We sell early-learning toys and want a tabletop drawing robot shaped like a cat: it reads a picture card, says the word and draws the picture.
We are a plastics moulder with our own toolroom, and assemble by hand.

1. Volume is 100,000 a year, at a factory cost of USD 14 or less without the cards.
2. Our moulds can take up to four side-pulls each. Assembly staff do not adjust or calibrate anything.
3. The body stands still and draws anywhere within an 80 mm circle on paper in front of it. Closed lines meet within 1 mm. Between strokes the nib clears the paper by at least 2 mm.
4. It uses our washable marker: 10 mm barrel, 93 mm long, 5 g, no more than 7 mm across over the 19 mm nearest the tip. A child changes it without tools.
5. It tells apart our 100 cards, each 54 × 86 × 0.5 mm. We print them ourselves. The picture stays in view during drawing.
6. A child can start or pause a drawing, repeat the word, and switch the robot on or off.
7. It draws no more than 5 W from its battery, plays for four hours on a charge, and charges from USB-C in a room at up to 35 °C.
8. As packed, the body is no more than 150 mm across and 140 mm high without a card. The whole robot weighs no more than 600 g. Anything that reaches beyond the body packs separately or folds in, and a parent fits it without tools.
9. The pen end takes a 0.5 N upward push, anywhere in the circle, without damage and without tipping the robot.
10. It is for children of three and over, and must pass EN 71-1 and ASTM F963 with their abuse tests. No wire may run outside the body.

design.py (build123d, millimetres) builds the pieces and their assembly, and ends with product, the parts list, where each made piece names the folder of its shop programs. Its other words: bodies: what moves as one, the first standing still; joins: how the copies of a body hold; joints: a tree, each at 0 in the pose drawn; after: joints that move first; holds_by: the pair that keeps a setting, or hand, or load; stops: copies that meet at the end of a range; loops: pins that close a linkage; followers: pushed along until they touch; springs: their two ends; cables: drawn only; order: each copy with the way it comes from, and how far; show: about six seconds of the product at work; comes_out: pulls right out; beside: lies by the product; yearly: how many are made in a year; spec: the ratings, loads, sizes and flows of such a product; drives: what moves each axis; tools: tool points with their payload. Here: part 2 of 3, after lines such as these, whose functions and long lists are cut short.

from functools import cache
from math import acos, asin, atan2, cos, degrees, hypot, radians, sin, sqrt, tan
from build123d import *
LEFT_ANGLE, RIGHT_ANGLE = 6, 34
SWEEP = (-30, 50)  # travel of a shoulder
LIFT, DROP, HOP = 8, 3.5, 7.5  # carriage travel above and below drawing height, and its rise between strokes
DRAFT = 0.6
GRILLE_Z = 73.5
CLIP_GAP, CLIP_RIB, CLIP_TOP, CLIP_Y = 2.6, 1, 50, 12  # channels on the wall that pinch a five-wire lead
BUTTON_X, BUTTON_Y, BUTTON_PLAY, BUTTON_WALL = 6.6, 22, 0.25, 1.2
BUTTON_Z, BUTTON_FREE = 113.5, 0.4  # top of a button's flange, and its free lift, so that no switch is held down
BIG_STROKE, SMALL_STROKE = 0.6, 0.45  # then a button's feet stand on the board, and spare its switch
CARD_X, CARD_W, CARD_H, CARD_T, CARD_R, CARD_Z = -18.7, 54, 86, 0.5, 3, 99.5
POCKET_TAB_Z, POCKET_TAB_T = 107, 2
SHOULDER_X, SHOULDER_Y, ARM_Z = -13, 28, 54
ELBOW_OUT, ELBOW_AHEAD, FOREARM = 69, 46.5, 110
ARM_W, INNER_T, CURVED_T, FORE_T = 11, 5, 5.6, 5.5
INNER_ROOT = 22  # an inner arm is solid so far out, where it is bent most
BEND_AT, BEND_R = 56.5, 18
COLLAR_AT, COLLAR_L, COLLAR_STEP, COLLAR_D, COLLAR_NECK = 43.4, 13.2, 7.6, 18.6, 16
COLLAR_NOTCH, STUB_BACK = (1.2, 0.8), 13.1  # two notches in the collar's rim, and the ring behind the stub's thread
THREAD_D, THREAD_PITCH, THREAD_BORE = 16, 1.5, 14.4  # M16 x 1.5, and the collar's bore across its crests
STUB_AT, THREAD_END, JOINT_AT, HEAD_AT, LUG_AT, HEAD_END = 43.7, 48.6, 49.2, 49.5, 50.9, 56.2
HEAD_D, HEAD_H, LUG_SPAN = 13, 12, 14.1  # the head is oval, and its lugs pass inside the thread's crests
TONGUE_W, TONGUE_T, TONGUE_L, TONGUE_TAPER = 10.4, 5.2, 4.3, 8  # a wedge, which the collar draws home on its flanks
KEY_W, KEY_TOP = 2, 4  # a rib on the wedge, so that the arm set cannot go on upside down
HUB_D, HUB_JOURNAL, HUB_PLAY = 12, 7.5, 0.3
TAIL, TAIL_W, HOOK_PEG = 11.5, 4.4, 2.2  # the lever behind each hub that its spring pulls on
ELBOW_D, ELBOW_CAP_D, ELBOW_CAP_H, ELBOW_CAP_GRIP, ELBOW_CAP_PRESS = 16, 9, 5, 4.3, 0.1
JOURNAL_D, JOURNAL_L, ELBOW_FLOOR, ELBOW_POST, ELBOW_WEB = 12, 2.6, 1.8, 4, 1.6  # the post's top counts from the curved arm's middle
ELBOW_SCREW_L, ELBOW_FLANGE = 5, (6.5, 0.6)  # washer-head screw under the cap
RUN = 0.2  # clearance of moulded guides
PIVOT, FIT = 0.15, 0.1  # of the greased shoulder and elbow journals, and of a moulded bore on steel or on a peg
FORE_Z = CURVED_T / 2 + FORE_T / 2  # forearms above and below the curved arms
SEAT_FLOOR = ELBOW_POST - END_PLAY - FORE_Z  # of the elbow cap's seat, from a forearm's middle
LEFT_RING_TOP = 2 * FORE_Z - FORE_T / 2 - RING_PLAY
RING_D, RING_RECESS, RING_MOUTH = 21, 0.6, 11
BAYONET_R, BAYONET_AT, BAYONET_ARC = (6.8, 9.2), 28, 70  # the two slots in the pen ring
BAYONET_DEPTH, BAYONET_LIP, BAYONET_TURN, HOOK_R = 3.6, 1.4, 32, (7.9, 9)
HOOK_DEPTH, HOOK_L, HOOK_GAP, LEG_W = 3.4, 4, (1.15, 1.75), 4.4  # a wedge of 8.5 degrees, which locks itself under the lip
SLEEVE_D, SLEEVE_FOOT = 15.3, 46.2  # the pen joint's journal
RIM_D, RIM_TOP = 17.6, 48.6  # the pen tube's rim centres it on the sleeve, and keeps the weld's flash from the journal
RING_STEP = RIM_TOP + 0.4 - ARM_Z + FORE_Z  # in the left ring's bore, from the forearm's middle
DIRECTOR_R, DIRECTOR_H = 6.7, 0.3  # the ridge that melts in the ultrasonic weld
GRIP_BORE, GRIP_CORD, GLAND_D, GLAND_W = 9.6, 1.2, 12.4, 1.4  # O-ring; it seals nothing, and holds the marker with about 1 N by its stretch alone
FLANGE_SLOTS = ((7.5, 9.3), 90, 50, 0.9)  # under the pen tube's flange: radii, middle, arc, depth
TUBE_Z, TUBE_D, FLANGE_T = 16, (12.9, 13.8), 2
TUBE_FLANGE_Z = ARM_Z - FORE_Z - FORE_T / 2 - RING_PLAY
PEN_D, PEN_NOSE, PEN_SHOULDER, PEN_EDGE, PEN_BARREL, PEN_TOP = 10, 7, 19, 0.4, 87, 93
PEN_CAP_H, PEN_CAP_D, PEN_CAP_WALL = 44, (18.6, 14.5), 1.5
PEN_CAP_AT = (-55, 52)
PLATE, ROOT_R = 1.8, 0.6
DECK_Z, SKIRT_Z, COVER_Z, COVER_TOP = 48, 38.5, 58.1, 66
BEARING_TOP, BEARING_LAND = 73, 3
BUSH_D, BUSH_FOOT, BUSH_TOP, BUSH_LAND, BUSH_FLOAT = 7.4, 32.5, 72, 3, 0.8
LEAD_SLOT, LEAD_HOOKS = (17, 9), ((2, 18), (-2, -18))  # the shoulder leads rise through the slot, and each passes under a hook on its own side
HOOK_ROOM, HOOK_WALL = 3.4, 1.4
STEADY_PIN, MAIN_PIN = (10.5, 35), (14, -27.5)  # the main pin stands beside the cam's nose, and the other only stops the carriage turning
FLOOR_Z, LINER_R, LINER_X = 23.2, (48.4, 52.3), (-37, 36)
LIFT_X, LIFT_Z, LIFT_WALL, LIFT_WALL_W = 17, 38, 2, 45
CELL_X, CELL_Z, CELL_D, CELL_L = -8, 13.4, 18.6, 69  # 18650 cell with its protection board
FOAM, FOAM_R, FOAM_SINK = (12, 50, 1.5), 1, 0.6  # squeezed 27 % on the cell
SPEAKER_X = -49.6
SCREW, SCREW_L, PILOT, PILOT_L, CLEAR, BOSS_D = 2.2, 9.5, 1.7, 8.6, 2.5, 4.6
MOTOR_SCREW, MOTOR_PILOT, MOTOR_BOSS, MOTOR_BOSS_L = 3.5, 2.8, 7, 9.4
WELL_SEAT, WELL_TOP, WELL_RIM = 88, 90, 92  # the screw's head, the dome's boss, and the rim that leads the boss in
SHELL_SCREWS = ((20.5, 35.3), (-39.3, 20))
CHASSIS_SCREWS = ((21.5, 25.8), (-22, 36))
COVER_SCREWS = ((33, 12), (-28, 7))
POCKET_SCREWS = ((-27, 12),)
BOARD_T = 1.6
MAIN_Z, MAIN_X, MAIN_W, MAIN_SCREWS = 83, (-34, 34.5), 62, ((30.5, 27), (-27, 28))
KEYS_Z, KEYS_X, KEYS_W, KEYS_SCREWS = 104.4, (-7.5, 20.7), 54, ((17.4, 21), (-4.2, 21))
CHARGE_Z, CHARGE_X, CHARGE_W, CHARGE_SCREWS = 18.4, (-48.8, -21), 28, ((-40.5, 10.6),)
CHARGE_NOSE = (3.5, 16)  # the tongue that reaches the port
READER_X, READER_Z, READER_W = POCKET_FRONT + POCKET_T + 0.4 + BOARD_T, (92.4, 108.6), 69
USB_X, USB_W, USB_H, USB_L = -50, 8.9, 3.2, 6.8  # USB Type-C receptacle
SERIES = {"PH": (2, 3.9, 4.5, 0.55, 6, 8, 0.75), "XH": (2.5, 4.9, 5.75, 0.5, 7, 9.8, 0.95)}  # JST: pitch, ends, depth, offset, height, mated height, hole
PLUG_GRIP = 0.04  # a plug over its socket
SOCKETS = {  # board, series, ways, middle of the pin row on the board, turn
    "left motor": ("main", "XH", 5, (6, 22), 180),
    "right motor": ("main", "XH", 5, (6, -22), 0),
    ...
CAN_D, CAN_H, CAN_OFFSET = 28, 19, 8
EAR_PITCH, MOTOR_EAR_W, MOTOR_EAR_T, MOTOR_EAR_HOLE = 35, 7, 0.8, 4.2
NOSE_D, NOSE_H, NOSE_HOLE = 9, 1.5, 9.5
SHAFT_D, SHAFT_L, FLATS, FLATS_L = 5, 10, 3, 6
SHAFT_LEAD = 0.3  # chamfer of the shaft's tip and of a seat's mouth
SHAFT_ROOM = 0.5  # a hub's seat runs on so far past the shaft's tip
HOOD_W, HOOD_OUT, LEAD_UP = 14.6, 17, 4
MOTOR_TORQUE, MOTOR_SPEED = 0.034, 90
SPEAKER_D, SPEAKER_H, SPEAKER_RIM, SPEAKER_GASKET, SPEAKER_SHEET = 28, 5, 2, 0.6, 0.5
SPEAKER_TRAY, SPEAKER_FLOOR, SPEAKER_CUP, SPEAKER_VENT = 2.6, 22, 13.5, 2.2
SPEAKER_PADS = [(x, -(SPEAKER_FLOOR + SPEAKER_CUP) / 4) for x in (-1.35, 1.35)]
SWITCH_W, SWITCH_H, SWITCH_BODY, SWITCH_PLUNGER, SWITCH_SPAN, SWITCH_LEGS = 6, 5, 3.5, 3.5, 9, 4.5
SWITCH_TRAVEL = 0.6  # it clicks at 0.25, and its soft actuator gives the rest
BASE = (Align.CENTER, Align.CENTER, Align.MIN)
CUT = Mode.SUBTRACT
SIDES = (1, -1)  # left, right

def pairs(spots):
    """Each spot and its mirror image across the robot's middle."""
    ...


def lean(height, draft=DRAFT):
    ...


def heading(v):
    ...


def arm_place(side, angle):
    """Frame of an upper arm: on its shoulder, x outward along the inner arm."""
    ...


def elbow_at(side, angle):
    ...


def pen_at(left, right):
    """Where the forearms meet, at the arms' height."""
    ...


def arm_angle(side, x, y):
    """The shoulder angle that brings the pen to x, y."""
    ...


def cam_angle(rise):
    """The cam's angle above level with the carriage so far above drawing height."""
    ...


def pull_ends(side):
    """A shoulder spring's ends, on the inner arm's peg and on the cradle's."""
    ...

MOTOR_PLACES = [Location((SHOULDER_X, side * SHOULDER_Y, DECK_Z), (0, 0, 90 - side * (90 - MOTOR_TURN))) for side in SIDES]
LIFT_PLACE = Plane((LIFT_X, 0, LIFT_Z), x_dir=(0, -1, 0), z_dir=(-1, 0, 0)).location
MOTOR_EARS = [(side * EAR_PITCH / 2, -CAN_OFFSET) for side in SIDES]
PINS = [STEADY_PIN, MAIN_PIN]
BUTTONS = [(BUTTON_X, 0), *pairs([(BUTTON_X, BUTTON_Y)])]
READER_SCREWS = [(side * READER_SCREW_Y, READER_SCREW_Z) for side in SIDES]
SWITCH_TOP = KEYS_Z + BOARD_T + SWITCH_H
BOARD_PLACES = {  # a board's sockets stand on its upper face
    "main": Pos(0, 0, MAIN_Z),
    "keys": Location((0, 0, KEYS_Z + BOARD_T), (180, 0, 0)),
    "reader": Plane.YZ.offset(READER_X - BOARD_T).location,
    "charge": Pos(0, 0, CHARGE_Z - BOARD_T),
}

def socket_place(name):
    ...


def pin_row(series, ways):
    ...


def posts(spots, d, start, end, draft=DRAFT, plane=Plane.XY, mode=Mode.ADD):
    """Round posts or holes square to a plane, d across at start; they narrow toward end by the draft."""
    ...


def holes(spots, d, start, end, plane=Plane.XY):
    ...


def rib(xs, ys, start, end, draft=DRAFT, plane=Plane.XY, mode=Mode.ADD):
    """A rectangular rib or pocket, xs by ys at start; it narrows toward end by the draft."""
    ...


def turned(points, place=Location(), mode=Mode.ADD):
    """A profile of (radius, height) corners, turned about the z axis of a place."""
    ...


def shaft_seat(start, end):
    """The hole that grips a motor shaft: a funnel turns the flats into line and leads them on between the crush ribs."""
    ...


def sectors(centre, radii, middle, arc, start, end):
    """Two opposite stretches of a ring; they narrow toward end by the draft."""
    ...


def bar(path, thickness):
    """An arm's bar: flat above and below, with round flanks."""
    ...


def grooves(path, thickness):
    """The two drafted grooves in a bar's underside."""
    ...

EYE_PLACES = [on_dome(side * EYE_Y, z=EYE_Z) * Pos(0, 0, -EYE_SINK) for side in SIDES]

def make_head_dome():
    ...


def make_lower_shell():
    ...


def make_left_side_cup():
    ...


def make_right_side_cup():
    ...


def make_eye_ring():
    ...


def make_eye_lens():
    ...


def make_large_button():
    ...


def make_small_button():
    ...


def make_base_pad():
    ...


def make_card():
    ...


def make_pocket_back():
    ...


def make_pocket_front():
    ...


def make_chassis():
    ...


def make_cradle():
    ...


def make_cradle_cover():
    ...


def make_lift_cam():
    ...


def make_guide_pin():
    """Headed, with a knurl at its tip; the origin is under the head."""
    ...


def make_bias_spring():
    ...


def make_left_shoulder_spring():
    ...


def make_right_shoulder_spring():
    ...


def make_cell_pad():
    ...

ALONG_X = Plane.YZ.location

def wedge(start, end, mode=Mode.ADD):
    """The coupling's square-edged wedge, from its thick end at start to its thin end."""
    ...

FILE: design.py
def make_inner_arm():
    foot, shoulder, top = DECK_Z + PLATE - ARM_Z, COVER_Z - HUB_PLAY - ARM_Z, BEARING_TOP - ARM_Z
    flats, tip, r = DECK_Z + SHAFT_L - FLATS_L - ARM_Z, DECK_Z + SHAFT_L + SHAFT_ROOM - ARM_Z, HUB_D / 2
    journal, thread, nose, socket_floor = HUB_JOURNAL / 2, THREAD_D / 2, THREAD_BORE / 2 - 0.2, JOINT_AT - TONGUE_L - 0.4
    with BuildPart() as arm:
        bar(Edge.make_line((0, 0), (STUB_AT, 0)), INNER_T)
        grooves(Edge.make_line((INNER_ROOT, 0), (STUB_AT, 0)), INNER_T)
        rib((-TAIL - TAIL_W / 2, 0), (-TAIL_W / 2, TAIL_W / 2), 0, -INNER_T / 2)
        posts([(-TAIL, 0)], HOOK_PEG, 0, shoulder)
        turned([(0, foot), (r - 0.3, foot), (r, foot + 0.3), (r + 0.04, 0), (r - 0.05, shoulder),
                (journal + lean(top - shoulder), shoulder), (journal, top - 0.4), (journal - 0.4, top), (0, top)])
        shaft_seat(flats, tip)
        posts([(0, 0)], SHAFT_D + 2 * SHAFT_LEAD, flats, foot, -10, mode=CUT)
        posts([(0, 0)], SHAFT_D - 0.6, tip, top, -DRAFT, mode=CUT)
        turned([(0, STUB_AT - 0.6), (STUB_BACK / 2, STUB_AT - 0.4), (STUB_BACK / 2, STUB_AT - 0.05), (thread, STUB_AT), (thread, THREAD_END - 0.5), (nose, THREAD_END),
                (nose - 0.3, JOINT_AT), (0, JOINT_AT)], ALONG_X)  # threaded stub
        wedge(JOINT_AT, socket_floor, CUT)
        rib((-KEY_W / 2 - 0.3, KEY_W / 2 + 0.3), (0, KEY_TOP + 0.4), JOINT_AT, socket_floor, 1, Plane.YZ, CUT)
    return arm.part


def collar_notches():
    """Across the collar's rim; they hold it in its mould while the threaded core is screwed out."""
    wide, deep = COLLAR_NOTCH
    with BuildPart() as notches:
        rib((-wide / 2, wide / 2), (-COLLAR_D, COLLAR_D), 0, deep, 3)
    return notches.part


def make_collar():
    big, neck, bore, thread, room = COLLAR_D / 2, COLLAR_NECK / 2, HEAD_D / 2 + 0.1, THREAD_D / 2, THREAD_BORE / 2
    thread_end, shoulder = JOINT_AT - COLLAR_AT, LUG_AT - COLLAR_AT
    with BuildPart() as collar:
        turned([(thread + 0.3, 0), (big, 0), (big - 0.1, COLLAR_STEP), (neck, COLLAR_STEP + 0.8), (neck - 0.08, COLLAR_L), (bore + 0.3, COLLAR_L), (bore + 0.05, COLLAR_L - 0.3),
                (bore, shoulder), (room - 0.02, shoulder), (room, thread_end), (thread - 0.02, thread_end), (thread + 0.03, 0.3)])  # the lugs turn in the plain bore behind the thread
        fillet([e for e in collar.edges().filter_by(GeomType.CIRCLE) if e.radius > big - 0.2 and e.center().Z > 1], 0.8)
        add(collar_notches(), mode=CUT)
    return collar.part


def curve_path(start, short):
    """The right curved arm's centre line, from so far along the inner arm to so far short of the elbow."""
    centre, elbow = Vector(BEND_AT, BEND_R), Vector(ELBOW_OUT, ELBOW_AHEAD)
    turn = heading(elbow - centre) + degrees(asin(BEND_R / (elbow - centre).length))
    with BuildLine() as path:
        if start < BEND_AT:
            Line((start, 0), (BEND_AT, 0))
        skip = degrees(max(start - BEND_AT, 0) / BEND_R)
        bend = CenterArc(centre, BEND_R, skip - 90, turn - skip)
        Line(bend @ 1, elbow - (bend % 1) * short)
    return path.wire()


def curved_arm(side):
    """The right arm's elbow opens upward, the left one's downward."""
    half, r, head, lug = CURVED_T / 2, ELBOW_D / 2, HEAD_D / 2, LUG_SPAN / 2
    elbow = Location((ELBOW_OUT, ELBOW_AHEAD), (180 if side > 0 else 0, 0, 0))
    bore, floor, post, tip = (JOURNAL_D + PIVOT) / 2, ELBOW_FLOOR - half, BOSS_D / 2, JOINT_AT - TONGUE_L
    with BuildPart() as arm:
        bar(curve_path(HEAD_AT + 1, r - 3), CURVED_T)
        grooves(curve_path(HEAD_END + 1.5, r - 2), CURVED_T)
        with BuildPart():  # two discs centre the collar; a ramped bead on the first forms the lugs that it snaps over
            for start, end in ((HEAD_AT, LUG_AT + 0.4), (HEAD_END - 1.4, HEAD_END)):
                turned([(0, start - 0.07), (head, start + 0.07), (head, end - 0.07), (0, end + 0.07)], ALONG_X)
            turned([(0, HEAD_AT + 0.1), (head - 0.1, HEAD_AT + 0.1), (lug + 0.1, HEAD_AT + 0.9), (lug + 0.1, LUG_AT), (0, LUG_AT)], ALONG_X)
            with BuildSketch(Plane.YZ):  # all lie within the oval to which the collar springs on its way on
                Ellipse(lug, HEAD_H / 2)
            extrude(amount=ELBOW_OUT, mode=Mode.INTERSECT)
        with BuildPart():  # a web between the discs
            for way in SIDES:
                rib((HEAD_AT + 1, HEAD_END - 0.7), (-0.8, 0.8), 0, way * (HEAD_H / 2 - 0.5), 1)
        wedge(HEAD_AT + 0.2, tip)
        rib((tip + 0.1, HEAD_AT + 0.5), (-KEY_W / 2, KEY_W / 2), 0, KEY_TOP)
        rib((tip + 1.4, HEAD_AT - 0.3), (-2.4, 2.4), -TONGUE_T / 2 - 0.1, 0.4, 2, mode=CUT)
        turned([(0, -half), (r - 0.5, -half), (r - 0.1, 0.4 - half), (r, 0), (r - 0.1, half), (0, half)], elbow)
        turned([(0, floor), (bore - 0.02, floor), (bore + 0.02, half - 0.3), (bore + 0.3, half), (0, half)], elbow, CUT)  # the forearm's journal runs in here
        turned([(0, floor), (post + 0.05, floor), (post, ELBOW_POST), (0, ELBOW_POST)], elbow)  # the screw seats on this post, not on the forearm
        posts([(0, 0)], PILOT + 0.06, ELBOW_POST, ELBOW_POST - ELBOW_SCREW_L - 0.6, plane=Plane(elbow), mode=CUT)
        if side > 0:
            mirror(about=Plane.XZ, mode=Mode.REPLACE)
    return arm.part


def make_left_curved_arm():
    return curved_arm(1)


def make_right_curved_arm():
    return curved_arm(-1)


def forearm_bar(side):
    """A forearm's bar and elbow eye: a journal toward the curved arm, a web for the screw's flange, and the cap's seat."""
    half, r, journal, seat, hole = FORE_T / 2, ELBOW_D / 2, JOURNAL_D / 2, ELBOW_CAP_D / 2, BOSS_D / 2 + RUN
    foot, web, path = -half - JOURNAL_L, SEAT_FLOOR - ELBOW_WEB, Edge.make_line((r - 2.5, 0), (FOREARM - RING_D / 2 + 1.7, 0))
    bar(path, FORE_T)
    grooves(path, FORE_T)
    turned([(seat, foot), (journal - 0.3, foot), (journal - 0.01, foot + 0.3), (journal + 0.01, -half), (r - 0.1, -half), (r, 0), (r - 0.1, half - 0.4), (r - 0.5, half),
            (seat + 0.15, half), (seat + 0.02, half - 0.3), (seat - 0.02, SEAT_FLOOR), (hole, SEAT_FLOOR), (hole + 0.02, web + 0.3), (hole + 0.3, web), (seat - 0.05, web)],
           Rot(180 if side > 0 else 0, 0, 0))


def make_left_forearm():
    half, r, bore, top, hub = FORE_T / 2, RING_D / 2, (SLEEVE_D + RUN) / 2, LEFT_RING_TOP, Pos(FOREARM, 0)
    step, room = RING_STEP, RIM_D / 2 + RUN
    with BuildPart() as arm:
        forearm_bar(1)
        turned([(0, -half), (r - 0.05, -half), (r, 0), (r - lean(top), top), (0, top)], hub)
        turned([(0, -half), (room + lean(step + half), -half), (room, step),
                (bore - lean(top - step), step), (bore, top - 0.4), (bore + 0.4, top), (0, top)], hub, CUT)  # wider below, for the tube's rim
    return arm.part


def bayonet_pockets():
    """Open from below, beside the slots: the cap's hooks turn into them, under a lip."""
    radii, middle = (HOOK_R[0] - 0.2, HOOK_R[1] + 0.25), BAYONET_AT - (BAYONET_ARC + BAYONET_TURN) / 2 + 1
    return sectors(FOREARM, radii, middle, BAYONET_TURN + 2, -FORE_T / 2, FORE_T / 2 - RING_RECESS - BAYONET_LIP)


def make_right_forearm():
    half, r, sleeve, mouth, foot = FORE_T / 2, RING_D / 2, SLEEVE_D / 2, RING_MOUTH / 2, SLEEVE_FOOT - ARM_Z - FORE_Z
    tip = sleeve - lean(foot + half)
    deck, recess, hub = half - RING_RECESS, BAYONET_R[1] + 0.2, Pos(FOREARM, 0)
    with BuildPart() as arm:
        forearm_bar(-1)
        turned([(0, foot), (tip - 0.3, foot), (tip, foot + 0.3), (sleeve, -half),
                (r - 0.05, -half), (r, 0), (r - 0.05, half), (0, half)], hub)  # the ring, on the sleeve that the left forearm turns on
        turned([(0, foot), (mouth - lean(deck - foot), foot), (mouth, deck - 0.3), (mouth + 0.3, deck), (recess, deck), (recess + 0.05, half), (0, half)], hub, CUT)
        add(sectors(FOREARM, BAYONET_R, BAYONET_AT, BAYONET_ARC, deck, deck - BAYONET_DEPTH), mode=CUT)
        add(bayonet_pockets(), mode=CUT)
    return arm.part


def make_elbow_cap():
    """Hides the elbow's screw. The origin is on its rim, which stops on the floor of its seat."""
    r, room = (ELBOW_CAP_D + ELBOW_CAP_PRESS) / 2 - 0.005, ELBOW_FLANGE[0] / 2 + RUN
    with BuildPart() as cap:
        turned([(room, 0), (r - 0.3, 0), (r - 0.02, 0.4), (r + 0.02, ELBOW_CAP_GRIP), (r, ELBOW_CAP_H - 0.3), (r - 0.3, ELBOW_CAP_H),
                (0, ELBOW_CAP_H), (0, ELBOW_CAP_H - 1.5), (room - 0.05, ELBOW_CAP_H - 1.5)])
    return cap.part


def make_pen_tube():
    """Welded to the sleeve's foot, which closes the O-ring's groove. A conical seat centres the marker and sets it at drawing height."""
    ring, seam, (radii, middle, arc, depth) = TUBE_FLANGE_Z, SLEEVE_FOOT, FLANGE_SLOTS
    (foot, root), rim, bore, gland, guide = (d / 2 for d in TUBE_D), RIM_D / 2, SLEEVE_D / 2, GLAND_D / 2, (PEN_D + RUN) / 2
    with BuildPart() as tube:
        turned([(PEN_NOSE / 2 + 0.3, TUBE_Z), (foot - 0.6, TUBE_Z), (foot, TUBE_Z + 1), (root, ring - FLANGE_T), (RING_D / 2 - 0.1, ring - FLANGE_T), (RING_D / 2 - 0.05, ring),
                (rim + lean(RIM_TOP - ring), ring), (rim, RIM_TOP - 0.3), (rim - 0.3, RIM_TOP), (bore + 0.3, RIM_TOP), (bore + 0.02, RIM_TOP - 0.3), (bore, seam),
                (DIRECTOR_R + DIRECTOR_H, seam), (DIRECTOR_R, seam + DIRECTOR_H), (DIRECTOR_R - DIRECTOR_H, seam),
                (gland + 0.01, seam), (gland, seam - GLAND_W), (guide + lean(seam - PEN_SHOULDER), seam - GLAND_W),
                (guide, PEN_SHOULDER + PEN_EDGE + RUN / 2), (PEN_D / 2 - PEN_EDGE, PEN_SHOULDER), (PEN_NOSE / 2 + 0.4, PEN_SHOULDER)])
        add(sectors(0, radii, middle, arc, ring - FLANGE_T, ring - FLANGE_T + depth), mode=CUT)
    return tube.part


def make_pen_cap():
    (foot, tip), (bore, outer), less = (d / 2 for d in PEN_CAP_D), HOOK_R, lean(HOOK_DEPTH)
    with BuildPart() as cap:
        with BuildSketch(Plane.YZ) as half:
            with BuildLine():
                Polyline((tip, PEN_CAP_H - 1.5), (foot, 0), (bore, 0), (tip - PEN_CAP_WALL, PEN_CAP_H - 2.5), (0, PEN_CAP_H - 1.8), (0, PEN_CAP_H))
                TangentArc((0, PEN_CAP_H), (tip, PEN_CAP_H - 1.5), tangent=(1, 0))
            make_face()
            fillet(half.vertices().sort_by_distance((tip, PEN_CAP_H - 1.5))[0], 1.2)
        revolve(axis=Axis.Z)
        with BuildPart() as hook:  # a bayonet hook: the cap screws on by a short clockwise turn
            with BuildSketch(Plane.XZ):
                Polygon((-LEG_W, 0), (less - LEG_W, -HOOK_DEPTH), (HOOK_L, -HOOK_DEPTH), (HOOK_L, -HOOK_GAP[1]), (0, -HOOK_GAP[0]), (0, 0), align=None)
            extrude(amount=foot, dir=(0, 1, 0))
            turned([(bore, 0), (bore + less, -HOOK_DEPTH), (outer - less, -HOOK_DEPTH), (outer, 0)], mode=Mode.INTERSECT)
        add(hook.part.rotate(Axis.Z, 180))
    return cap.part


# ---------------------------------------------------------------- boards

def board_outline(board):
    """A board's corners and screw holes, in its own plane."""
    if board == "reader":
        (low, high), half = READER_Z, READER_W / 2
        return [(-half, low), (half, low), (half, high - 3), (half - 3, high), (3 - half, high), (-half, high - 3)], READER_SCREWS
    (back, front), width, screws = {"main": (MAIN_X, MAIN_W, MAIN_SCREWS), "keys": (KEYS_X, KEYS_W, KEYS_SCREWS), "charge": (CHARGE_X, CHARGE_W, CHARGE_SCREWS)}[board]
    side = [(front, width / 2), (back, width / 2)]
    if board == "charge":
        side[1:] = [(back + CHARGE_NOSE[0], width / 2), (back + CHARGE_NOSE[0], CHARGE_NOSE[1] / 2 + 1.5), (back, CHARGE_NOSE[1] / 2)]
    return side + [(x, -y) for x, y in reversed(side)], pairs(screws)


def bare_board(board):
    corners, screws = board_outline(board)
    with BuildPart() as plate:
        with BuildSketch():
            Polygon(*corners, align=None)
            with Locations(*screws):
                Circle(CLEAR / 2, mode=CUT)
            for on, series, ways, at, turn in SOCKETS.values():
                if on == board:
                    with Locations(Location(at, turn)), Locations(*pin_row(series, ways)):
                        Circle(SERIES[series][-1] / 2, mode=CUT)
        extrude(amount=BOARD_T)
    return plate.part


def make_main_board():
    return bare_board("main")


def make_button_board():
    return bare_board("keys")


def make_reader_board():
    return bare_board("reader")


def make_charge_board():
    return bare_board("charge")


# ---------------------------------------------------------------- bought parts

def cross_recess(d, high):
    for xs, ys in (((-d / 2, d / 2), (-0.12 * d, 0.12 * d)), ((-0.12 * d, 0.12 * d), (-d / 2, d / 2))):
        rib(xs, ys, high, 0.35 * high, 5, mode=CUT)


def make_screw(d, length):
    """Pan-head tapping screw with a cross recess."""
    head, high = 0.95 * d, 0.83 * d
    with BuildPart() as screw:
        turned([(0, -length), (0.1 * d, -length), (d / 2, 0.8 * d - length), (d / 2, 0), (head, 0), (head, 0.58 * high), (0.65 * head, high), (0, high)])
        cross_recess(d, high)
    return screw.part


def make_elbow_screw():
    """Washer-head tapping screw with a blunt point."""
    r, head, high, (flange, thick) = SCREW / 2, 0.9 * SCREW, 0.9 * SCREW, ELBOW_FLANGE
    with BuildPart() as screw:
        turned([(0, -ELBOW_SCREW_L), (r - 0.3, -ELBOW_SCREW_L), (r, 0.5 - ELBOW_SCREW_L), (r, 0),
                (flange / 2, 0), (flange / 2, thick), (head, thick), (head, 0.7 * high), (0.65 * head, high), (0, high)])
        cross_recess(SCREW, high)
    return screw.part


def make_grip_ring():
    with BuildPart() as ring:
        Torus((GRIP_BORE + GRIP_CORD) / 2, GRIP_CORD / 2)
    return ring.part


def make_motor():
    """The origin is on the shaft, in the ears' face."""
    with BuildPart() as motor:
        posts([(0, -CAN_OFFSET)], CAN_D, 0, -CAN_H, 0)
        fillet(motor.edges().group_by(Axis.Z)[0], 0.8)
        with BuildSketch():
            with Locations((0, -CAN_OFFSET)):
                SlotOverall(EAR_PITCH + MOTOR_EAR_W, MOTOR_EAR_W)
        extrude(amount=-MOTOR_EAR_T)
        posts([(0, 0)], NOSE_D, 0, NOSE_H, 0)
        holes(MOTOR_EARS, MOTOR_EAR_HOLE, 0, -MOTOR_EAR_T)
        holes([(0, 0)], SHAFT_D + 0.1, -6, NOSE_H)
    return motor.part


def make_motor_hood():
    with BuildPart() as hood:
        rib((-HOOD_W / 2, HOOD_W / 2), (-CAN_OFFSET - HOOD_OUT, -CAN_OFFSET), 1 - CAN_H, -1.5, 0)
        fillet(hood.edges().filter_by(Axis.Z), 1)
        holes([(0, -CAN_OFFSET)], CAN_D, 0, -CAN_H)
    return hood.part


def make_motor_shaft():
    with BuildPart() as shaft:
        posts([(0, 0)], SHAFT_D, -5.5, SHAFT_L, 0)
        for side in SIDES:
            rib((-SHAFT_D, SHAFT_D), (side * FLATS / 2, side * SHAFT_D), SHAFT_L - FLATS_L, SHAFT_L, 0, mode=CUT)
        chamfer(shaft.edges().group_by(Axis.Z)[-1], SHAFT_LEAD)
    return shaft.part


def make_cell():
    with BuildPart() as cell:
        Cylinder(CELL_D / 2, CELL_L)
        fillet(cell.edges().filter_by(GeomType.CIRCLE), 0.8)
    return cell.part


def make_speaker_basket():
    """The origin is on the gasket's front; the sound goes to +z."""
    mouth, floor, rim, t = SPEAKER_D / 2 - SPEAKER_RIM - 0.8, SPEAKER_FLOOR / 2, -SPEAKER_GASKET, SPEAKER_SHEET
    with BuildPart() as basket:
        turned([(0, -SPEAKER_TRAY), (floor, -SPEAKER_TRAY), (mouth, rim), (SPEAKER_D / 2, rim), (SPEAKER_D / 2, rim - t), (mouth + t, rim - t), (floor + 0.4, -SPEAKER_TRAY - t), (0, -SPEAKER_TRAY - t)])
        with PolarLocations((SPEAKER_CUP + SPEAKER_FLOOR) / 4, 6):
            Cylinder(SPEAKER_VENT / 2, 2 * SPEAKER_H, mode=CUT)
        posts([(0, 0)], SPEAKER_CUP, -SPEAKER_TRAY, -SPEAKER_H, 0)
        fillet(basket.edges().group_by(Axis.Z)[0], 0.5)
    return basket.part


def make_speaker_cone():
    edge, rim, coil, low = SPEAKER_D / 2 - SPEAKER_RIM, -SPEAKER_GASKET, SPEAKER_CUP * 0.36, 0.6 - SPEAKER_TRAY
    line = [(edge, rim), (edge - 0.9, rim), (edge - 1.8, rim + 0.2), (edge - 2.8, rim), (coil, low), (coil / 2, low + 0.9), (0, low + 1.2)]
    with BuildPart() as cone:
        turned(line + [(r, z + 0.25) for r, z in reversed(line)])
    return cone.part


def make_speaker_gasket():
    with BuildPart() as gasket:
        posts([(0, 0)], SPEAKER_D, 0, -SPEAKER_GASKET, 0)
        holes([(0, 0)], SPEAKER_D - 2 * SPEAKER_RIM, 0, -SPEAKER_GASKET)
    return gasket.part


def make_speaker_terminals():
    back, y = -SPEAKER_TRAY - SPEAKER_SHEET, SPEAKER_PADS[0][1]
    with BuildPart() as terminals:
        rib((-2.6, 2.6), (y - 1.8, y + 1.8), back, back - 0.6, 0)
        posts(SPEAKER_PADS, 2.2, back - 0.6, back - 0.8, 0)
    return terminals.part


def make_switch_body():
    side = SWITCH_W / 2
    with BuildPart() as body:
        Box(SWITCH_W, SWITCH_W, SWITCH_BODY, align=BASE)
        holes([(0, 0)], SWITCH_PLUNGER + 0.2, SWITCH_BODY, SWITCH_BODY - 0.8 - SWITCH_TRAVEL)
        for y in (-SWITCH_LEGS / 2, SWITCH_LEGS / 2):
            with BuildSketch(Plane.XZ.offset(y)):
                Polygon((side, 1), (side + 0.4, 1), (side + 0.4, 0), (SWITCH_SPAN / 2, 0), (SWITCH_SPAN / 2, 0.3), (side + 0.7, 0.3), (side + 0.7, 1.3), (side, 1.3), align=None)
                mirror(about=Plane.YZ)
            extrude(amount=0.35, both=True)
    return body.part


def make_switch_plunger():
    with BuildPart() as plunger:
        posts([(0, 0)], SWITCH_PLUNGER, SWITCH_BODY - 0.8, SWITCH_H, 0)
        chamfer(plunger.edges().group_by(Axis.Z)[-1], 0.15)
    return plunger.part


def make_usb_socket():
    """USB Type-C receptacle; the origin is under its mouth, and the plug comes from -x."""
    with BuildPart() as socket:
        with BuildSketch(Plane.YZ):
            with Locations((0, USB_H / 2)):
                RectangleRounded(USB_W, USB_H, 1.4)
        extrude(amount=USB_L)
        with BuildSketch(Plane.YZ):
            with Locations((0, USB_H / 2)):
                SlotOverall(8.34, 2.56)
                Rectangle(6.7, 0.7, mode=CUT)
        extrude(amount=6.2, mode=CUT)
    return socket.part


def plug_plan(series, ways, level, grip=0.0):
    """A plug's housing, with the key that lets it in one way only."""
    pitch, ends, depth, shift = SERIES[series][:4]
    with BuildSketch(Plane.XY.offset(level)) as plan:
        with Locations((0, -shift)):
            Rectangle((ways - 1) * pitch + ends - 1.4 + grip, depth - 1.4 + grip)
            with Locations((0, depth / 2 - 0.7)):
                Rectangle(pitch, 1.4)
    return plan.sketch


def make_socket(series, ways):
    pitch, ends, depth, shift, high, _, hole = SERIES[series]
    with BuildPart() as socket:
        with Locations((0, -shift)):
            Box((ways - 1) * pitch + ends, depth, high, align=BASE)
        extrude(plug_plan(series, ways, 1.5), amount=high, mode=CUT)
        posts(pin_row(series, ways), hole - 0.1, 0, -3, 0)
    return socket.part


def make_plug(series, ways):
    pitch, ends, depth, shift, high, mated, _ = SERIES[series]
    with BuildPart() as plug:
        extrude(plug_plan(series, ways, 1.5, PLUG_GRIP), amount=mated - 1.5)
        with Locations((0, -shift, mated - 1)):  # a ledge for the fingernails
            Box((ways - 1) * pitch + ends, depth - 1.4, 1, align=BASE)
    return plug.part


def make_marker_barrel():
    nose, r = PEN_NOSE / 2, PEN_D / 2
    with BuildPart() as barrel:
        turned([(0, 5), (1.8, 5), (1.8, 6), (2.5, 6.3), (2.5, 11), (nose, 13), (nose, PEN_SHOULDER), (r - PEN_EDGE, PEN_SHOULDER), (r, PEN_SHOULDER + PEN_EDGE), (r, PEN_BARREL), (0, PEN_BARREL)])
    return barrel.part


def make_marker_nib():
    with BuildPart() as nib:
        with BuildSketch(Plane.YZ):
            with BuildLine():
                Polyline((0.3, 0), (0, 0), (0, 5), (1.6, 5))
                TangentArc((1.6, 5), (0.3, 0), tangent=(0, -1))
            make_face()
        revolve(axis=Axis.Z)
    return nib.part


def make_marker_end():
    r, knob = PEN_D / 2, PEN_NOSE / 2 + 0.3
    with BuildPart() as end:
        turned([(0, PEN_BARREL), (r, PEN_BARREL), (r, PEN_BARREL + 1.5), (knob, PEN_BARREL + 1.8), (knob, PEN_TOP), (0, PEN_TOP)])
        fillet(end.edges().group_by(Axis.Z)[-1], 0.8)
    return end.part


# ---------------------------------------------------------------- assembly

LEFT_ARM, RIGHT_ARM = arm_place(1, LEFT_ANGLE), arm_place(-1, RIGHT_ANGLE)
LEFT_ELBOW, RIGHT_ELBOW, PEN = elbow_at(1, LEFT_ANGLE), elbow_at(-1, RIGHT_ANGLE), pen_at(LEFT_ANGLE, RIGHT_ANGLE)
PEN_PLACE = Pos(PEN.X, PEN.Y)
ELBOW_PLACES = [Location(LEFT_ELBOW, (180, 0, 0)), Location(RIGHT_ELBOW)]  # z points to the forearm
PULL_PLACES = [Plane(tail, z_dir=anchor - tail).location for tail, anchor in map(pull_ends, SIDES)]
CAM_PLACE = LIFT_PLACE * Rot(0, 0, cam_angle(0))
SPEAKER_PLACE = Plane((SPEAKER_X, 0, GRILLE_Z), x_dir=(0, 1, 0), z_dir=(-1, 0, 0)).location
SWITCH_PLACES = [Pos(x, y, KEYS_Z + BOARD_T) for x, y in BUTTONS]


def from_above(spots, z):
    return [Pos(x, y, z) for x, y in pairs(spots)]


def from_below(spots, z):
    return [Location((x, y, z), (180, 0, 0)) for x, y in pairs(spots)]


SCREW_PLACES = {
    "chassis": from_above(CHASSIS_SCREWS, FLOOR_Z + PLATE),
    "cover": from_above(COVER_SCREWS, COVER_Z + PLATE),
    "charge": from_above(CHARGE_SCREWS, CHARGE_Z),
    "keys": from_below(KEYS_SCREWS, KEYS_Z),
    "pocket": from_below(POCKET_SCREWS, POCKET_TAB_Z - POCKET_TAB_T),
    "main": from_above(MAIN_SCREWS, MAIN_Z + BOARD_T),
    "reader": [Plane.YZ.location * Pos(y, z, READER_X) for y, z in READER_SCREWS],
    "shell": from_below(SHELL_SCREWS, WELL_SEAT),
}

if __name__ == "__main__":
    motor, hood, shaft, inner_arm, collar, elbow_cap = make_motor(), make_motor_hood(), make_motor_shaft(), make_inner_arm(), make_collar(), make_elbow_cap()
    eye_ring, eye_lens, small_button, switch, plunger = make_eye_ring(), make_eye_lens(), make_small_button(), make_switch_body(), make_switch_plunger()
    guide_pin, screw, motor_screw, elbow_screw = make_guide_pin(), make_screw(SCREW, SCREW_L), make_screw(MOTOR_SCREW, SCREW_L), make_elbow_screw()

    def sockets(make, *names):
        part = make(*SOCKETS[names[0]][1:3])
        return [socket_place(name) * part for name in names]

    assembly = Compound(children=[
        Location() * make_lower_shell(),  # Lower shell-1
        Location() * make_head_dome(),  # Head dome-1
        Location() * make_left_side_cup(),  # Left side cup-1
        Location() * make_right_side_cup(),  # Right side cup-1
        *[place * eye_ring for place in EYE_PLACES],  # Eye ring
        *[place * eye_lens for place in EYE_PLACES],  # Eye lens
        Pos(BUTTON_X, 0) * make_large_button(),  # Large button-1
        *[Location((BUTTON_X, side * BUTTON_Y), 90 - side * 90) * small_button for side in SIDES],  # Small button
        Location() * make_base_pad(),  # Base pad-1
        Plane.YZ.location * Pos(0, CARD_Z + CARD_H / 2, CARD_X - CARD_T / 2) * make_card(),  # Card-1
        Location() * make_pocket_back(),  # Pocket back-1
        Location() * make_pocket_front(),  # Pocket front-1
        Location() * make_chassis(),  # Chassis-1
        Location() * make_cradle(),  # Cradle-1
        Location() * make_cradle_cover(),  # Cradle cover-1
        *[Pos(x, y, BUSH_TOP + LIFT) * guide_pin for x, y in PINS],  # Guide pin
        Pos(*STEADY_PIN, FLOOR_Z + PLATE) * make_bias_spring(),  # Bias spring-1
        PULL_PLACES[0] * make_left_shoulder_spring(),  # Left shoulder spring-1
        PULL_PLACES[1] * make_right_shoulder_spring(),  # Right shoulder spring-1
        *[place * motor for place in (*MOTOR_PLACES, LIFT_PLACE)],  # Stepper
        *[place * hood for place in (*MOTOR_PLACES, LIFT_PLACE)],  # Stepper hood

        *[place * shaft for place in (Pos(0, 0, DECK_Z - ARM_Z) * LEFT_ARM, Pos(0, 0, DECK_Z - ARM_Z) * RIGHT_ARM, CAM_PLACE)],  # Stepper shaft
        CAM_PLACE * Pos(0, 0, SHAFT_L - FLATS_L) * make_lift_cam(),  # Lift cam-1
        *[arm * inner_arm for arm in (LEFT_ARM, RIGHT_ARM)],  # Inner arm
        *[arm * ALONG_X * Pos(0, 0, COLLAR_AT) * collar for arm in (LEFT_ARM, RIGHT_ARM)],  # Collar
        LEFT_ARM * make_left_curved_arm(),  # Left curved arm-1
        RIGHT_ARM * make_right_curved_arm(),  # Right curved arm-1
        Location(LEFT_ELBOW - (0, 0, FORE_Z), (0, 0, heading(PEN - LEFT_ELBOW))) * make_left_forearm(),  # Left forearm-1
        Location(RIGHT_ELBOW + (0, 0, FORE_Z), (0, 0, heading(PEN - RIGHT_ELBOW))) * make_right_forearm(),  # Right forearm-1
        *[place * Pos(0, 0, ELBOW_POST) * elbow_screw for place in ELBOW_PLACES],  # Elbow screw
        *[place * Pos(0, 0, FORE_Z + SEAT_FLOOR) * elbow_cap for place in ELBOW_PLACES],  # Elbow cap
        PEN_PLACE * make_pen_tube(),  # Pen tube-1
        Pos(PEN.X, PEN.Y, SLEEVE_FOOT - GLAND_W + GRIP_CORD / 2) * make_grip_ring(),  # Grip ring-1
        PEN_PLACE * make_marker_barrel(),  # Marker barrel-1
        PEN_PLACE * make_marker_nib(),  # Marker nib-1
        PEN_PLACE * make_marker_end(),  # Marker end-1
        Pos(*PEN_CAP_AT, HOOK_DEPTH) * make_pen_cap(),  # Pen cap-1
        Location((CELL_X, 0, CELL_Z), (90, 0, 0)) * make_cell(),  # Cell-1
        Pos(CELL_X, 0, FLOOR_Z + FOAM_SINK - FOAM[2]) * make_cell_pad(),  # Cell pad-1
        SPEAKER_PLACE * make_speaker_basket(),  # Speaker basket-1
        SPEAKER_PLACE * make_speaker_cone(),  # Speaker cone-1
        SPEAKER_PLACE * make_speaker_gasket(),  # Speaker gasket-1
        SPEAKER_PLACE * make_speaker_terminals(),  # Speaker terminals-1
        BOARD_PLACES["main"] * make_main_board(),  # Main board-1
        BOARD_PLACES["keys"] * make_button_board(),  # Button board-1
        BOARD_PLACES["reader"] * make_reader_board(),  # Reader board-1
        BOARD_PLACES["charge"] * make_charge_board(),  # Charge board-1
        *[place * switch for place in SWITCH_PLACES],  # Switch
        *[place * plunger for place in SWITCH_PLACES],  # Switch plunger
        Pos(USB_X, 0, CHARGE_Z) * make_usb_socket(),  # USB socket-1
        *sockets(make_socket, "left motor", "right motor", "lift motor"),  # Motor socket
        *sockets(make_plug, "left motor", "right motor", "lift motor"),  # Motor plug
        *sockets(make_socket, "power in", "power out"),  # Power socket
        *sockets(make_plug, "power in", "power out"),  # Power plug
        *sockets(make_socket, "keys in", "keys out"),  # Button socket
        *sockets(make_plug, "keys in", "keys out"),  # Button plug
        *sockets(make_socket, "reader in", "reader out"),  # Reader socket
        *sockets(make_plug, "reader in", "reader out"),  # Reader plug
        *sockets(make_socket, "speaker"),  # Speaker socket
        *sockets(make_plug, "speaker"),  # Speaker plug
        *sockets(make_socket, "cell"),  # Cell socket
        *sockets(make_plug, "cell"),  # Cell plug
        *[place * screw for places in SCREW_PLACES.values() for place in places],  # Screw
        *[place * Location((x, y, -MOTOR_EAR_T), (180, 0, 0)) * motor_screw for place in (*MOTOR_PLACES, LIFT_PLACE) for x, y in MOTOR_EARS],  # Motor screw
    ])


# ---------------------------------------------------------------- product

BLUE, ORANGE = "#3f9bd8 plastic", "#f5791d plastic"
STEPPER = "small geared stepper 5 V, 1:64, can 28 mm, shaft 5 mm"
SPEAKER = "small loudspeaker 28 x 5, 8 ohm, 0.5 W"
SWITCH = "tactile switch 6 x 6 x 5, surface mount, soft actuator, 3 N"
MARKER = "washable fibre-tip marker 10 mm, black"
UP, DOWN, AHEAD, BEHIND, TO_LEFT, TO_RIGHT = [0, 0, 1], [0, 0, -1], [1, 0, 0], [-1, 0, 0], [0, 1, 0], [0, -1, 0]
LEADS = {"Motor": ("left motor", "right motor", "lift motor"), "Power": ("power in", "power out"), "Button": ("keys in", "keys out"),
         "Reader": ("reader in", "reader out"), "Speaker": ("speaker",), "Cell": ("cell",)}
WIRE_D, MOTOR_WIRES = 0.9, ("red", "orange", "yellow", "pink", "blue")
# The head's three leads each lie in two slack turns on top of the main board, which keeps them off the carriage
KEYS_LOOP, READER_LOOP, SPEAKER_LOOP = Plane((8, 9.5, 91)), Plane((9, -9.5, 91)), Plane((-34, -5, 95))
BOARD_NAMES = {"main": "Main board-1", "keys": "Button board-1", "reader": "Reader board-1", "charge": "Charge board-1"}
BUTTON_NAMES = {"draw": "Large button-1", "repeat": "Small button-1", "power": "Small button-2"}
STROKES = {"draw": BIG_STROKE, "repeat": SMALL_STROKE, "power": SMALL_STROKE}
LINKS = ((1, "Left", LEFT_ARM), (2, "Right", RIGHT_ARM))
MARKER_PARTS = ["Marker barrel-1", "Marker nib-1", "Marker end-1"]


def made(name, material, finish, **more):
    return {name: {"folder": name.lower().replace(" ", "_"), "material": material, "finish": finish, **more}}


def bought(name, what, material, finish, grams, **more):
    return {name: {"bought": what, "material": material, "finish": finish, "grams": grams, **more}}


def thread(male, d, pitch, start, end):
    return [{"male": male, "d": d, "pitch": pitch, "from": start, "to": end}]


def copies(name, first, last):
    return [f"{name}-{k}" for k in range(first, last + 1)]


def screws(job):
    jobs = [name for name, places in SCREW_PLACES.items() for _ in places]
    return [f"Screw-{k}" for k, name in enumerate(jobs, 1) if name == job]


def stepper(k):
    return [f"Stepper-{k}", f"Stepper hood-{k}", f"Stepper shaft-{k}"]


def on_board(kind, board):
    return [f"{lead} {kind}-{k}" for lead, names in LEADS.items() for k, name in enumerate(names, 1) if SOCKETS[name][0] == board]


def put(names, way=None, travel=None):
    step = {"put": [names] if isinstance(names, str) else names}
    return step | {"from": way, "travel": travel} if way else step


def board_group(board, *more):
    way = list(Plane(BOARD_PLACES[board]).z_dir)
    return {"group": board, "steps": [put(BOARD_NAMES[board]), put(on_board("socket", board), way, 10), *more]}


def terminals(body, place, spots, way):
    """Where each wire of a harness ends, and the way it runs there."""
    return [[body, list((place * Pos(at)).position), list((place * Pos(way)).position - place.position)] for at in spots]


def plug_end(name, way):
    """Wires leave (1) or enter (-1) a plug."""
    _, series, ways, *_ = SOCKETS[name]
    _, _, _, shift, _, mated, _ = SERIES[series]
    return terminals("frame", socket_place(name), [(x, -shift, mated) for x, _ in pin_row(series, ways)], (0, 0, way))


def motor_lead(body, place, aside=0):
    return terminals(body, place, [(aside + k * (WIRE_D + 0.1), -CAN_OFFSET - HOOD_OUT, LEAD_UP - CAN_H) for k in range(-2, 3)], (0, -1, 0))


def harness(colours, starts, *stations, ends):
    """One wire a colour, gathered in a round bundle through the stations: (body, place, way), or (place, way) on the frame."""
    routes, radius = [[start] for start in starts], WIRE_D / 2 / sin(radians(180 / len(colours)))
    across, ahead = (Vector(starts[0][1]) - Vector(starts[-1][1])).normalized(), Vector(starts[0][2])
    for *body, at, way in stations:
        before, ahead = ahead, Vector(way).normalized()
        across -= (before + ahead) * across.dot(ahead) / (1 + before.dot(ahead))  # round the bend without a twist
        for k, route in enumerate(routes):
            aside = across.rotate(Axis((0, 0, 0), ahead), 360 * k / len(colours)) * radius
            route.append([body[0] if body else "frame", list(Vector(at) + aside), way])
    return [{"d": WIRE_D, "finish": f"{colour} plastic", "through": route + [end]} for colour, route, end in zip(colours, routes, ends)]


def coil(plane, radius, start, end, advance):
    """Stations of a slack loop about a plane's normal, from one angle to another."""
    steps = round((end - start) / 45)
    places = [plane.location * Location((0, 0, advance * k / steps), start + 45 * k) for k in range(steps + 1)]
    return [terminals("frame", place, [(radius, 0, 0)], (0, 1, advance / radians(end - start) / radius))[0] for place in places]


def shoulder_lead(side, aside):
    """Up through the carriage, under its hook, and in a free bow round the main board's edge, which takes up the lift."""
    k, name, out = SIDES.index(side), "left motor" if side > 0 else "right motor", [0, side, 0]
    (x, y), lying = LEAD_HOOKS[k], COVER_Z + PLATE + HOOK_ROOM / 2
    return harness(MOTOR_WIRES, motor_lead("carriage", MOTOR_PLACES[k], aside), ["carriage", [x, -1.5 * side, 41], UP], ["carriage", [x, -1.5 * side, 55], UP],
                   ["carriage", [x, 6 * side, lying + 0.5], out], ["carriage", [x, y, lying], out], ["carriage", [x, 27 * side, lying], out],
                   [[2, 43 * side, 82], UP], [[5, 30 * side, 100], [0, -side, 0]], ends=plug_end(name, -1))


def pen_to(x, y, seconds, **more):
    return {"move": {"left shoulder": round(arm_angle(1, x, y) - LEFT_ANGLE, 1), "right shoulder": round(arm_angle(-1, x, y) - RIGHT_ANGLE, 1)}, "seconds": seconds, **more}


PEN_UP = {"move": {"lift cam": round(cam_angle(HOP) - cam_angle(0), 1)}, "seconds": 0.8}
PEN_DOWN = {"move": {"lift cam": 0}, "seconds": 0.45}
CAM_RANGE = [round(cam_angle(rise) - cam_angle(0), 1) for rise in (-DROP, LIFT)]
FIGURE_X, FIGURE_R = 125, 27

product = {
    "name": "Cat drawing robot",
    "yearly": 100000,
    "pieces": {
        **{k: v for name in ("Head dome", "Lower shell", "Left side cup", "Right side cup", "Left curved arm", "Right curved arm", "Left forearm", "Right forearm",
                             "Elbow cap", "Pen tube", "Pen cap") for k, v in made(name, "ABS", BLUE).items()},
        **made("Inner arm", "ABS", BLUE, threads=thread(True, THREAD_D, THREAD_PITCH, [STUB_AT, 0, 0], [THREAD_END, 0, 0])),
        **made("Collar", "ABS", ORANGE, threads=thread(False, THREAD_D, THREAD_PITCH, [0, 0, 0], [0, 0, JOINT_AT - COLLAR_AT])),
        **{k: v for name in ("Large button", "Small button", "Chassis", "Cradle", "Cradle cover") for k, v in made(name, "ABS", ORANGE).items()},
        **made("Eye ring", "ABS", "#dcdcc0 plastic"),
        **made("Eye lens", "acrylic", "#16181d plastic"),
        **made("Pocket back", "ABS", "black plastic"),
        **made("Pocket front", "ABS", "black plastic"),
        **made("Lift cam", "acetal (POM)", "white plastic"),
        **made("Guide pin", "cold-heading steel C10C", "nickel"),
        **{k: v for name in ("Bias spring", "Left shoulder spring", "Right shoulder spring") for k, v in made(name, "stainless steel 304", "stainless steel").items()},
        **made("Base pad", "rubber", "black rubber"),
        **made("Cell pad", "foam", "dark grey foam"),
        **made("Card", "card", "#b4cbb8 paint"),  # one of 100
        **{k: v for name in ("Main board", "Button board", "Reader board", "Charge board") for k, v in made(name, "FR4", "green").items()},
        **bought("Stepper", STEPPER, "zinc steel", "zinc steel", 38),
        **bought("Stepper hood", STEPPER, "abs", "blue plastic", 1),
        **bought("Stepper shaft", STEPPER, "steel", "steel", 2),
        **bought("Speaker basket", SPEAKER, "zinc steel", "zinc steel", 5.2),
        **bought("Speaker cone", SPEAKER, "polyester film", "black", 0.16, flexible=True),
        **bought("Speaker gasket", SPEAKER, "grey board", "grey", 0.08),
        **bought("Speaker terminals", SPEAKER, "epoxy board with solder pads", "green", 0.03),
        **bought("Switch", SWITCH, "pa6", "black plastic", 0.25),
        **bought("Switch plunger", SWITCH, "silicone", "grey plastic", 0.03),
        **bought("Cell", "lithium-ion cell 18650, 3.7 V 2400 mAh, with protection board, thermistor and leads", "steel", "#2f6fb5 plastic", 47),
        **bought("USB socket", "USB Type-C receptacle, 6 contacts, 5 V 3 A", "stainless steel", "stainless steel", 0.5),
        **bought("Marker barrel", MARKER, "PP", "white plastic", 4.5),
        **bought("Marker nib", MARKER, "polyester fibre", "black", 0.03),
        **bought("Marker end", MARKER, "PP", "black plastic", 0.3),
        **{k: v for lead, (name, *_) in LEADS.items() for kind, what in (("socket", "board header"), ("plug", "plug housing with crimp contacts"))
           for k, v in bought(f"{lead} {kind}", f"JST {SOCKETS[name][1]} {SOCKETS[name][2]}-way {what}, 2 A", "PA66", "white plastic", round(0.08 * SOCKETS[name][2], 2)).items()},
        **bought("Elbow screw", f"washer-head tapping screw for plastics {SCREW} x {ELBOW_SCREW_L}, flange {ELBOW_FLANGE[0]}", "zinc steel", "zinc steel", 0.4,
                 threads=thread(True, SCREW, -1, [0, 0, 0], [0, 0, -ELBOW_SCREW_L])),
        "Grip ring": {"bought": f"ORING {GRIP_BORE}x{GRIP_CORD}"},
        "Screw": {"bought": f"TAPPING {SCREW}x{SCREW_L}"},
        "Motor screw": {"bought": f"TAPPING {MOTOR_SCREW}x{SCREW_L}"},
    },
    "bodies": {
        "frame": ["Lower shell-1"],
        "cam": ["Stepper shaft-3", "Lift cam-1"],
        "carriage": ["Cradle-1", "Cradle cover-1", *copies("Stepper", 1, 2), *copies("Stepper hood", 1, 2), *copies("Motor screw", 1, 4), *screws("cover")],
        "left arm": ["Inner arm-1", "Stepper shaft-1", "Collar-1", "Left curved arm-1", "Elbow screw-1"],
        "right arm": ["Inner arm-2", "Stepper shaft-2", "Collar-2", "Right curved arm-1", "Elbow screw-2"],
        "card": ["Card-1"],
        "left forearm": ["Left forearm-1", "Elbow cap-1"],
        "right forearm": ["Right forearm-1", "Elbow cap-2", "Pen tube-1", "Grip ring-1"],
        "marker": MARKER_PARTS,
        **{f"{name} button": [copy] for name, copy in BUTTON_NAMES.items()},
        **{f"{name} switch": [f"Switch plunger-{k}"] for k, name in enumerate(BUTTON_NAMES, 1)},
    },
    "joins": [
        ["Base pad-1", "Lower shell-1", "glue"], ["Cell pad-1", "Chassis-1", "glue"],  # self-adhesive
        ["Left side cup-1", "Head dome-1", "glue"], ["Right side cup-1", "Head dome-1", "glue"],
        *[[eye, "Head dome-1", "glue"] for eye in copies("Eye ring", 1, 2) + copies("Eye lens", 1, 2)],
        *[[pin, "Chassis-1", "press"] for pin in copies("Guide pin", 1, 2)],
        ["Stepper shaft-1", "Inner arm-1", "press"], ["Stepper shaft-2", "Inner arm-2", "press"], ["Stepper shaft-3", "Lift cam-1", "press"],
        ["Collar-1", "Left curved arm-1", "snap"], ["Collar-2", "Right curved arm-1", "snap"],
        ["Elbow cap-1", "Left forearm-1", "press"], ["Elbow cap-2", "Right forearm-1", "press"],
        ["Pen tube-1", "Right forearm-1", "weld"],  # ultrasonic; the horn bears under the flange
        *[[switch, "Button board-1", "solder"] for switch in copies("Switch", 1, 3)],
        ["USB socket-1", "Charge board-1", "solder"],
        *[[socket, copy, "solder"] for board, copy in BOARD_NAMES.items() for socket in on_board("socket", board)],
        # A plug is held by its housing's friction lock and comes out by hand
        *[[plug, socket, "press"] for board in BOARD_NAMES for plug, socket in zip(on_board("plug", board), on_board("socket", board))],
    ],
    "joints": [
        {"name": "lift cam", "type": "hinge", "on": "frame", "moves": "cam", "at": [LIFT_X, 0, LIFT_Z], "axis": BEHIND, "range": CAM_RANGE},
        # The pins, the cam and all journals are greased
        {"name": "lift", "type": "slide", "on": "frame", "moves": "carriage", "at": [*MAIN_PIN, DECK_Z], "axis": UP, "range": [-DROP, LIFT]},
        # A shoulder goes right back only while the other is forward: the controller keeps the pen 73 or more from the body's axis, and so the ring 7 and the forearms 2 off the shell.
        # It homes forward only, each arm in turn against its front stop, which from any pose draws the pen away from the body; the cam homes on the pins' heads.
        {"name": "left shoulder", "type": "hinge", "on": "carriage", "moves": "left arm", "at": list(LEFT_ARM.position), "axis": DOWN, "range": [a - LEFT_ANGLE for a in SWEEP]},
        {"name": "right shoulder", "type": "hinge", "on": "carriage", "moves": "right arm", "at": list(RIGHT_ARM.position), "axis": UP, "range": [a - RIGHT_ANGLE for a in SWEEP],
         "after": {"left shoulder": RIGHT_ANGLE - LEFT_ANGLE}},
        # The elbows have no stops of their own: the closed linkage limits them
        {"name": "left elbow", "type": "hinge", "on": "left arm", "moves": "left forearm", "at": list(LEFT_ELBOW), "axis": UP},
        {"name": "right elbow", "type": "hinge", "on": "right arm", "moves": "right forearm", "at": list(RIGHT_ELBOW), "axis": UP},
        {"name": "pen height", "type": "slide", "on": "right forearm", "moves": "marker", "at": [PEN.X, PEN.Y, PEN_SHOULDER], "axis": UP, "range": [0, 50],
         "after": PEN_UP["move"], "comes_out": True, "holds_by": ["Grip ring-1", "Marker barrel-1"]},
        {"name": "card", "type": "slide", "on": "frame", "moves": "card", "at": [CARD_X, 0, CARD_Z], "axis": UP, "range": [0, 30], "comes_out": True},
        *[{"name": f"{name} {part}", "type": "slide", "on": "frame", "moves": f"{name} {part}", "at": [x, y, SWITCH_TOP], "axis": DOWN, "range": travel}
          for name, (x, y) in zip(BUTTON_NAMES, BUTTONS) for part, travel in (("button", [-BUTTON_FREE, STROKES[name]]), ("switch", [0, SWITCH_TRAVEL]))],
    ],
    "loops": [{"between": ["left forearm", "right forearm"], "at": list(PEN), "axis": UP}],
    "followers": [
        {"joint": "lift", "between": ["Cradle-1", "Lift cam-1"], "toward": -1},
        *[{"joint": f"{name} switch", "between": [f"Switch plunger-{k}", copy], "toward": -1} for k, (name, copy) in enumerate(BUTTON_NAMES.items(), 1)],
    ],
    "stops": [
        {"joint": "card", "at": 0, "between": ["Card-1", "Pocket back-1"]},
        {"joint": "lift", "at": LIFT, "between": ["Cradle cover-1", "Guide pin-2"]},
        {"joint": "lift", "at": -DROP, "between": ["Cradle-1", "Chassis-1"]},
        {"joint": "pen height", "at": 0, "between": ["Marker barrel-1", "Pen tube-1"]},
        *[stop for k, (name, copy) in enumerate(BUTTON_NAMES.items(), 1) for stop in (
            {"joint": f"{name} button", "at": -BUTTON_FREE, "between": [copy, "Head dome-1"]},
            {"joint": f"{name} button", "at": STROKES[name], "between": [copy, "Button board-1"]},
            {"joint": f"{name} switch", "at": SWITCH_TRAVEL, "between": [f"Switch plunger-{k}", f"Switch-{k}"]})],
    ],
    "springs": [
        {"copy": "Bias spring-1", "from": ["frame", [*STEADY_PIN, FLOOR_Z + PLATE]], "to": ["carriage", [*STEADY_PIN, DECK_Z]]},
        # Each shoulder spring pulls its arm back with 6 to 11 N mm, which keeps the motor's gears and flats on one flank against the nib's drag
        *[{"copy": f"{hand} shoulder spring-1", "from": [f"{hand.lower()} arm", list(tail)], "to": ["carriage", list(anchor)]}
          for (_, hand, _), (tail, anchor) in zip(LINKS, map(pull_ends, SIDES))],
    ],
    "drives": [  # the motor's torque at slow speed, and its top speed, at which it gives less
        {"joint": joint, "by": [f"Stepper-{k}", f"Stepper shaft-{k}"], "rated": MOTOR_TORQUE, "peak": MOTOR_TORQUE, "speed": MOTOR_SPEED, "brake": False}
        for k, joint in enumerate(("left shoulder", "right shoulder", "lift cam"), 1)
    ],
    "tools": [{"on": "Pen tube-1", "at": [PEN.X, PEN.Y, 0], "payload_kg": 0.005}],
    # Rails
    #   VBUS 5 V 0.5 A, from the USB-C socket: the charger; the controller senses it and stops the motors while charging.
    #   VBAT 3.0 to 4.2 V 1.5 A at most, from the protected cell through the charge board's 2 A fuse and the power harness: step-up converter, amplifier, regulator.
    #   +5V 0.6 A, from the step-up converter: the three motors. To pause or sleep, the controller opens their drivers and stops the converter.
    #   +3V3 0.12 A, from the regulator: controller, flash and card reader.
    # Loads
    #   Right, left and lift steppers, 0.2 A each: low-side drivers U4, U5 and U6, by their own five-wire leads.
    #   Speaker, 0.5 W: amplifier U3, by its two-wire lead.
    #   Three buttons: controller inputs, by the button harness. Eight card sensors: a shift register, by the reader harness.
    #   There are no brakes, encoders or fans; the large button pauses the drives.
    "cables": [
        *shoulder_lead(1, 4),
        *shoulder_lead(-1, 0),
        *harness(MOTOR_WIRES, motor_lead("frame", LIFT_PLACE), [[37, 0, 7.8], AHEAD], [[45.8, 0, 18], [0.4, 0, 1]], [[50.5, 0, 43], UP], [[50.5, 0, 52], UP],
                 [[42, 0, 88], [-0.3, 0, 1]], [[31, 0, 101], BEHIND], ends=plug_end("lift motor", -1)),
        *harness(("yellow", "black", "black", "red", "red"), plug_end("power out", 1), [[-31, -4, 31.5], BEHIND], [[-43, CLIP_Y - 0.5, 33.5], [-1, 0.3, 0.6]], [[-49.5, CLIP_Y, 45], UP],
                 [[-49.3, CLIP_Y, 52], UP], [[-42, 11, 68], UP], [[-41, 10, 92], UP], [[-35.5, 9, 98.5], AHEAD], ends=plug_end("power in", -1)),
        *harness(("red", "white", "black"), terminals("frame", Pos(CELL_X, 27, CELL_Z), [(-CELL_D / 2, k * 1.5, 0) for k in (-1, 0, 1)], BEHIND),
                 [[-29, 21, 18], [-0.4, -1, 0.5]], [[-33, 11, 25], [0, -0.5, 1]], [[-29, 8, 31.5], AHEAD], ends=plug_end("cell", -1)),
        *harness(("black", "red"), terminals("frame", SPEAKER_PLACE, [(*pad, -SPEAKER_TRAY - SPEAKER_SHEET - 0.8) for pad in SPEAKER_PADS], DOWN),
                 [[-41, 0, 88], UP], *coil(SPEAKER_LOOP, 7, 180, 855, 5), [[-36, -8, 100], [1, -0.7, 0]], ends=plug_end("speaker", -1)),
        *harness(("grey", "grey", "grey", "black"), plug_end("keys out", 1), [[0, 4, 91], [1, -1, 0]], *coil(KEYS_LOOP, 8, -90, 630, 6), [[23, 13, 99.5], [1, 0.6, 0]],
                 ends=plug_end("keys in", -1)),
        *harness(("white", "white", "white", "yellow", "red", "black"), plug_end("reader out", 1), *coil(READER_LOOP, 7.5, -90, 630, 7), [[23, -15.5, 99.5], AHEAD],
                 ends=plug_end("reader in", -1)),
    ],
    "order": [
        {"group": "carriage", "steps": [
            put("Cradle-1"), put(stepper(1), DOWN, 30), put(stepper(2), DOWN, 30),
            put(copies("Motor screw", 1, 4), DOWN, 25), put(copies("Inner arm", 1, 2), UP, 20),  # the cans stand on the fixture while the hubs are pressed on
            put(["Left shoulder spring-1", "Right shoulder spring-1"], UP, 10),
            put("Cradle cover-1", UP, 25), put(screws("cover"), UP, 15)]},
        {"group": "mechanism", "steps": [
            put("Chassis-1"), put(stepper(3), AHEAD, 35), put(copies("Motor screw", 5, 6), AHEAD, 30), put("Lift cam-1", BEHIND, 12), put("Cell pad-1", DOWN, 10),
            put("Bias spring-1", UP, 30), put("@carriage", UP, 70), put(copies("Guide pin", 1, 2), UP, 80)]},
        board_group("charge", put("USB socket-1", UP, 10)),
        board_group("main"),
        board_group("keys", *[put([f"Switch-{k}", f"Switch plunger-{k}"], UP, 10) for k in (1, 2, 3)]),
        board_group("reader"),
        {"group": "pocket", "steps": [put("Pocket back-1"), put("Pocket front-1", AHEAD, 10), put("@reader", AHEAD, 15), put(screws("reader"), AHEAD, 15), put(on_board("plug", "reader"), AHEAD, 10)]},
        {"group": "head", "steps": [
            put("Head dome-1"),
            *[put(f"Eye {part}-{k}", list(Plane(place).z_dir), 10) for part in ("ring", "lens") for k, place in enumerate(EYE_PLACES, 1)],
            put("Left side cup-1", TO_LEFT, 15), put("Right side cup-1", TO_RIGHT, 15),
            put(["Speaker basket-1", "Speaker cone-1", "Speaker gasket-1", "Speaker terminals-1"], DOWN, 35),
            put(list(BUTTON_NAMES.values()), DOWN, 70), put("@keys", DOWN, 60), put(screws("keys"), DOWN, 60), put(on_board("plug", "keys"), DOWN, 50),
            put("@pocket", DOWN, 60), put(screws("pocket"), DOWN, 60)]},
        {"group": "holder", "steps": [put("Pen tube-1"), put("Grip ring-1", UP, 10)]},
        *[{"group": f"{hand} link", "steps": [put(f"{hand} curved arm-1"), put(f"Collar-{k}", list(-Plane(arm).x_dir), 20)]} for k, hand, arm in LINKS],
        put("Lower shell-1"),
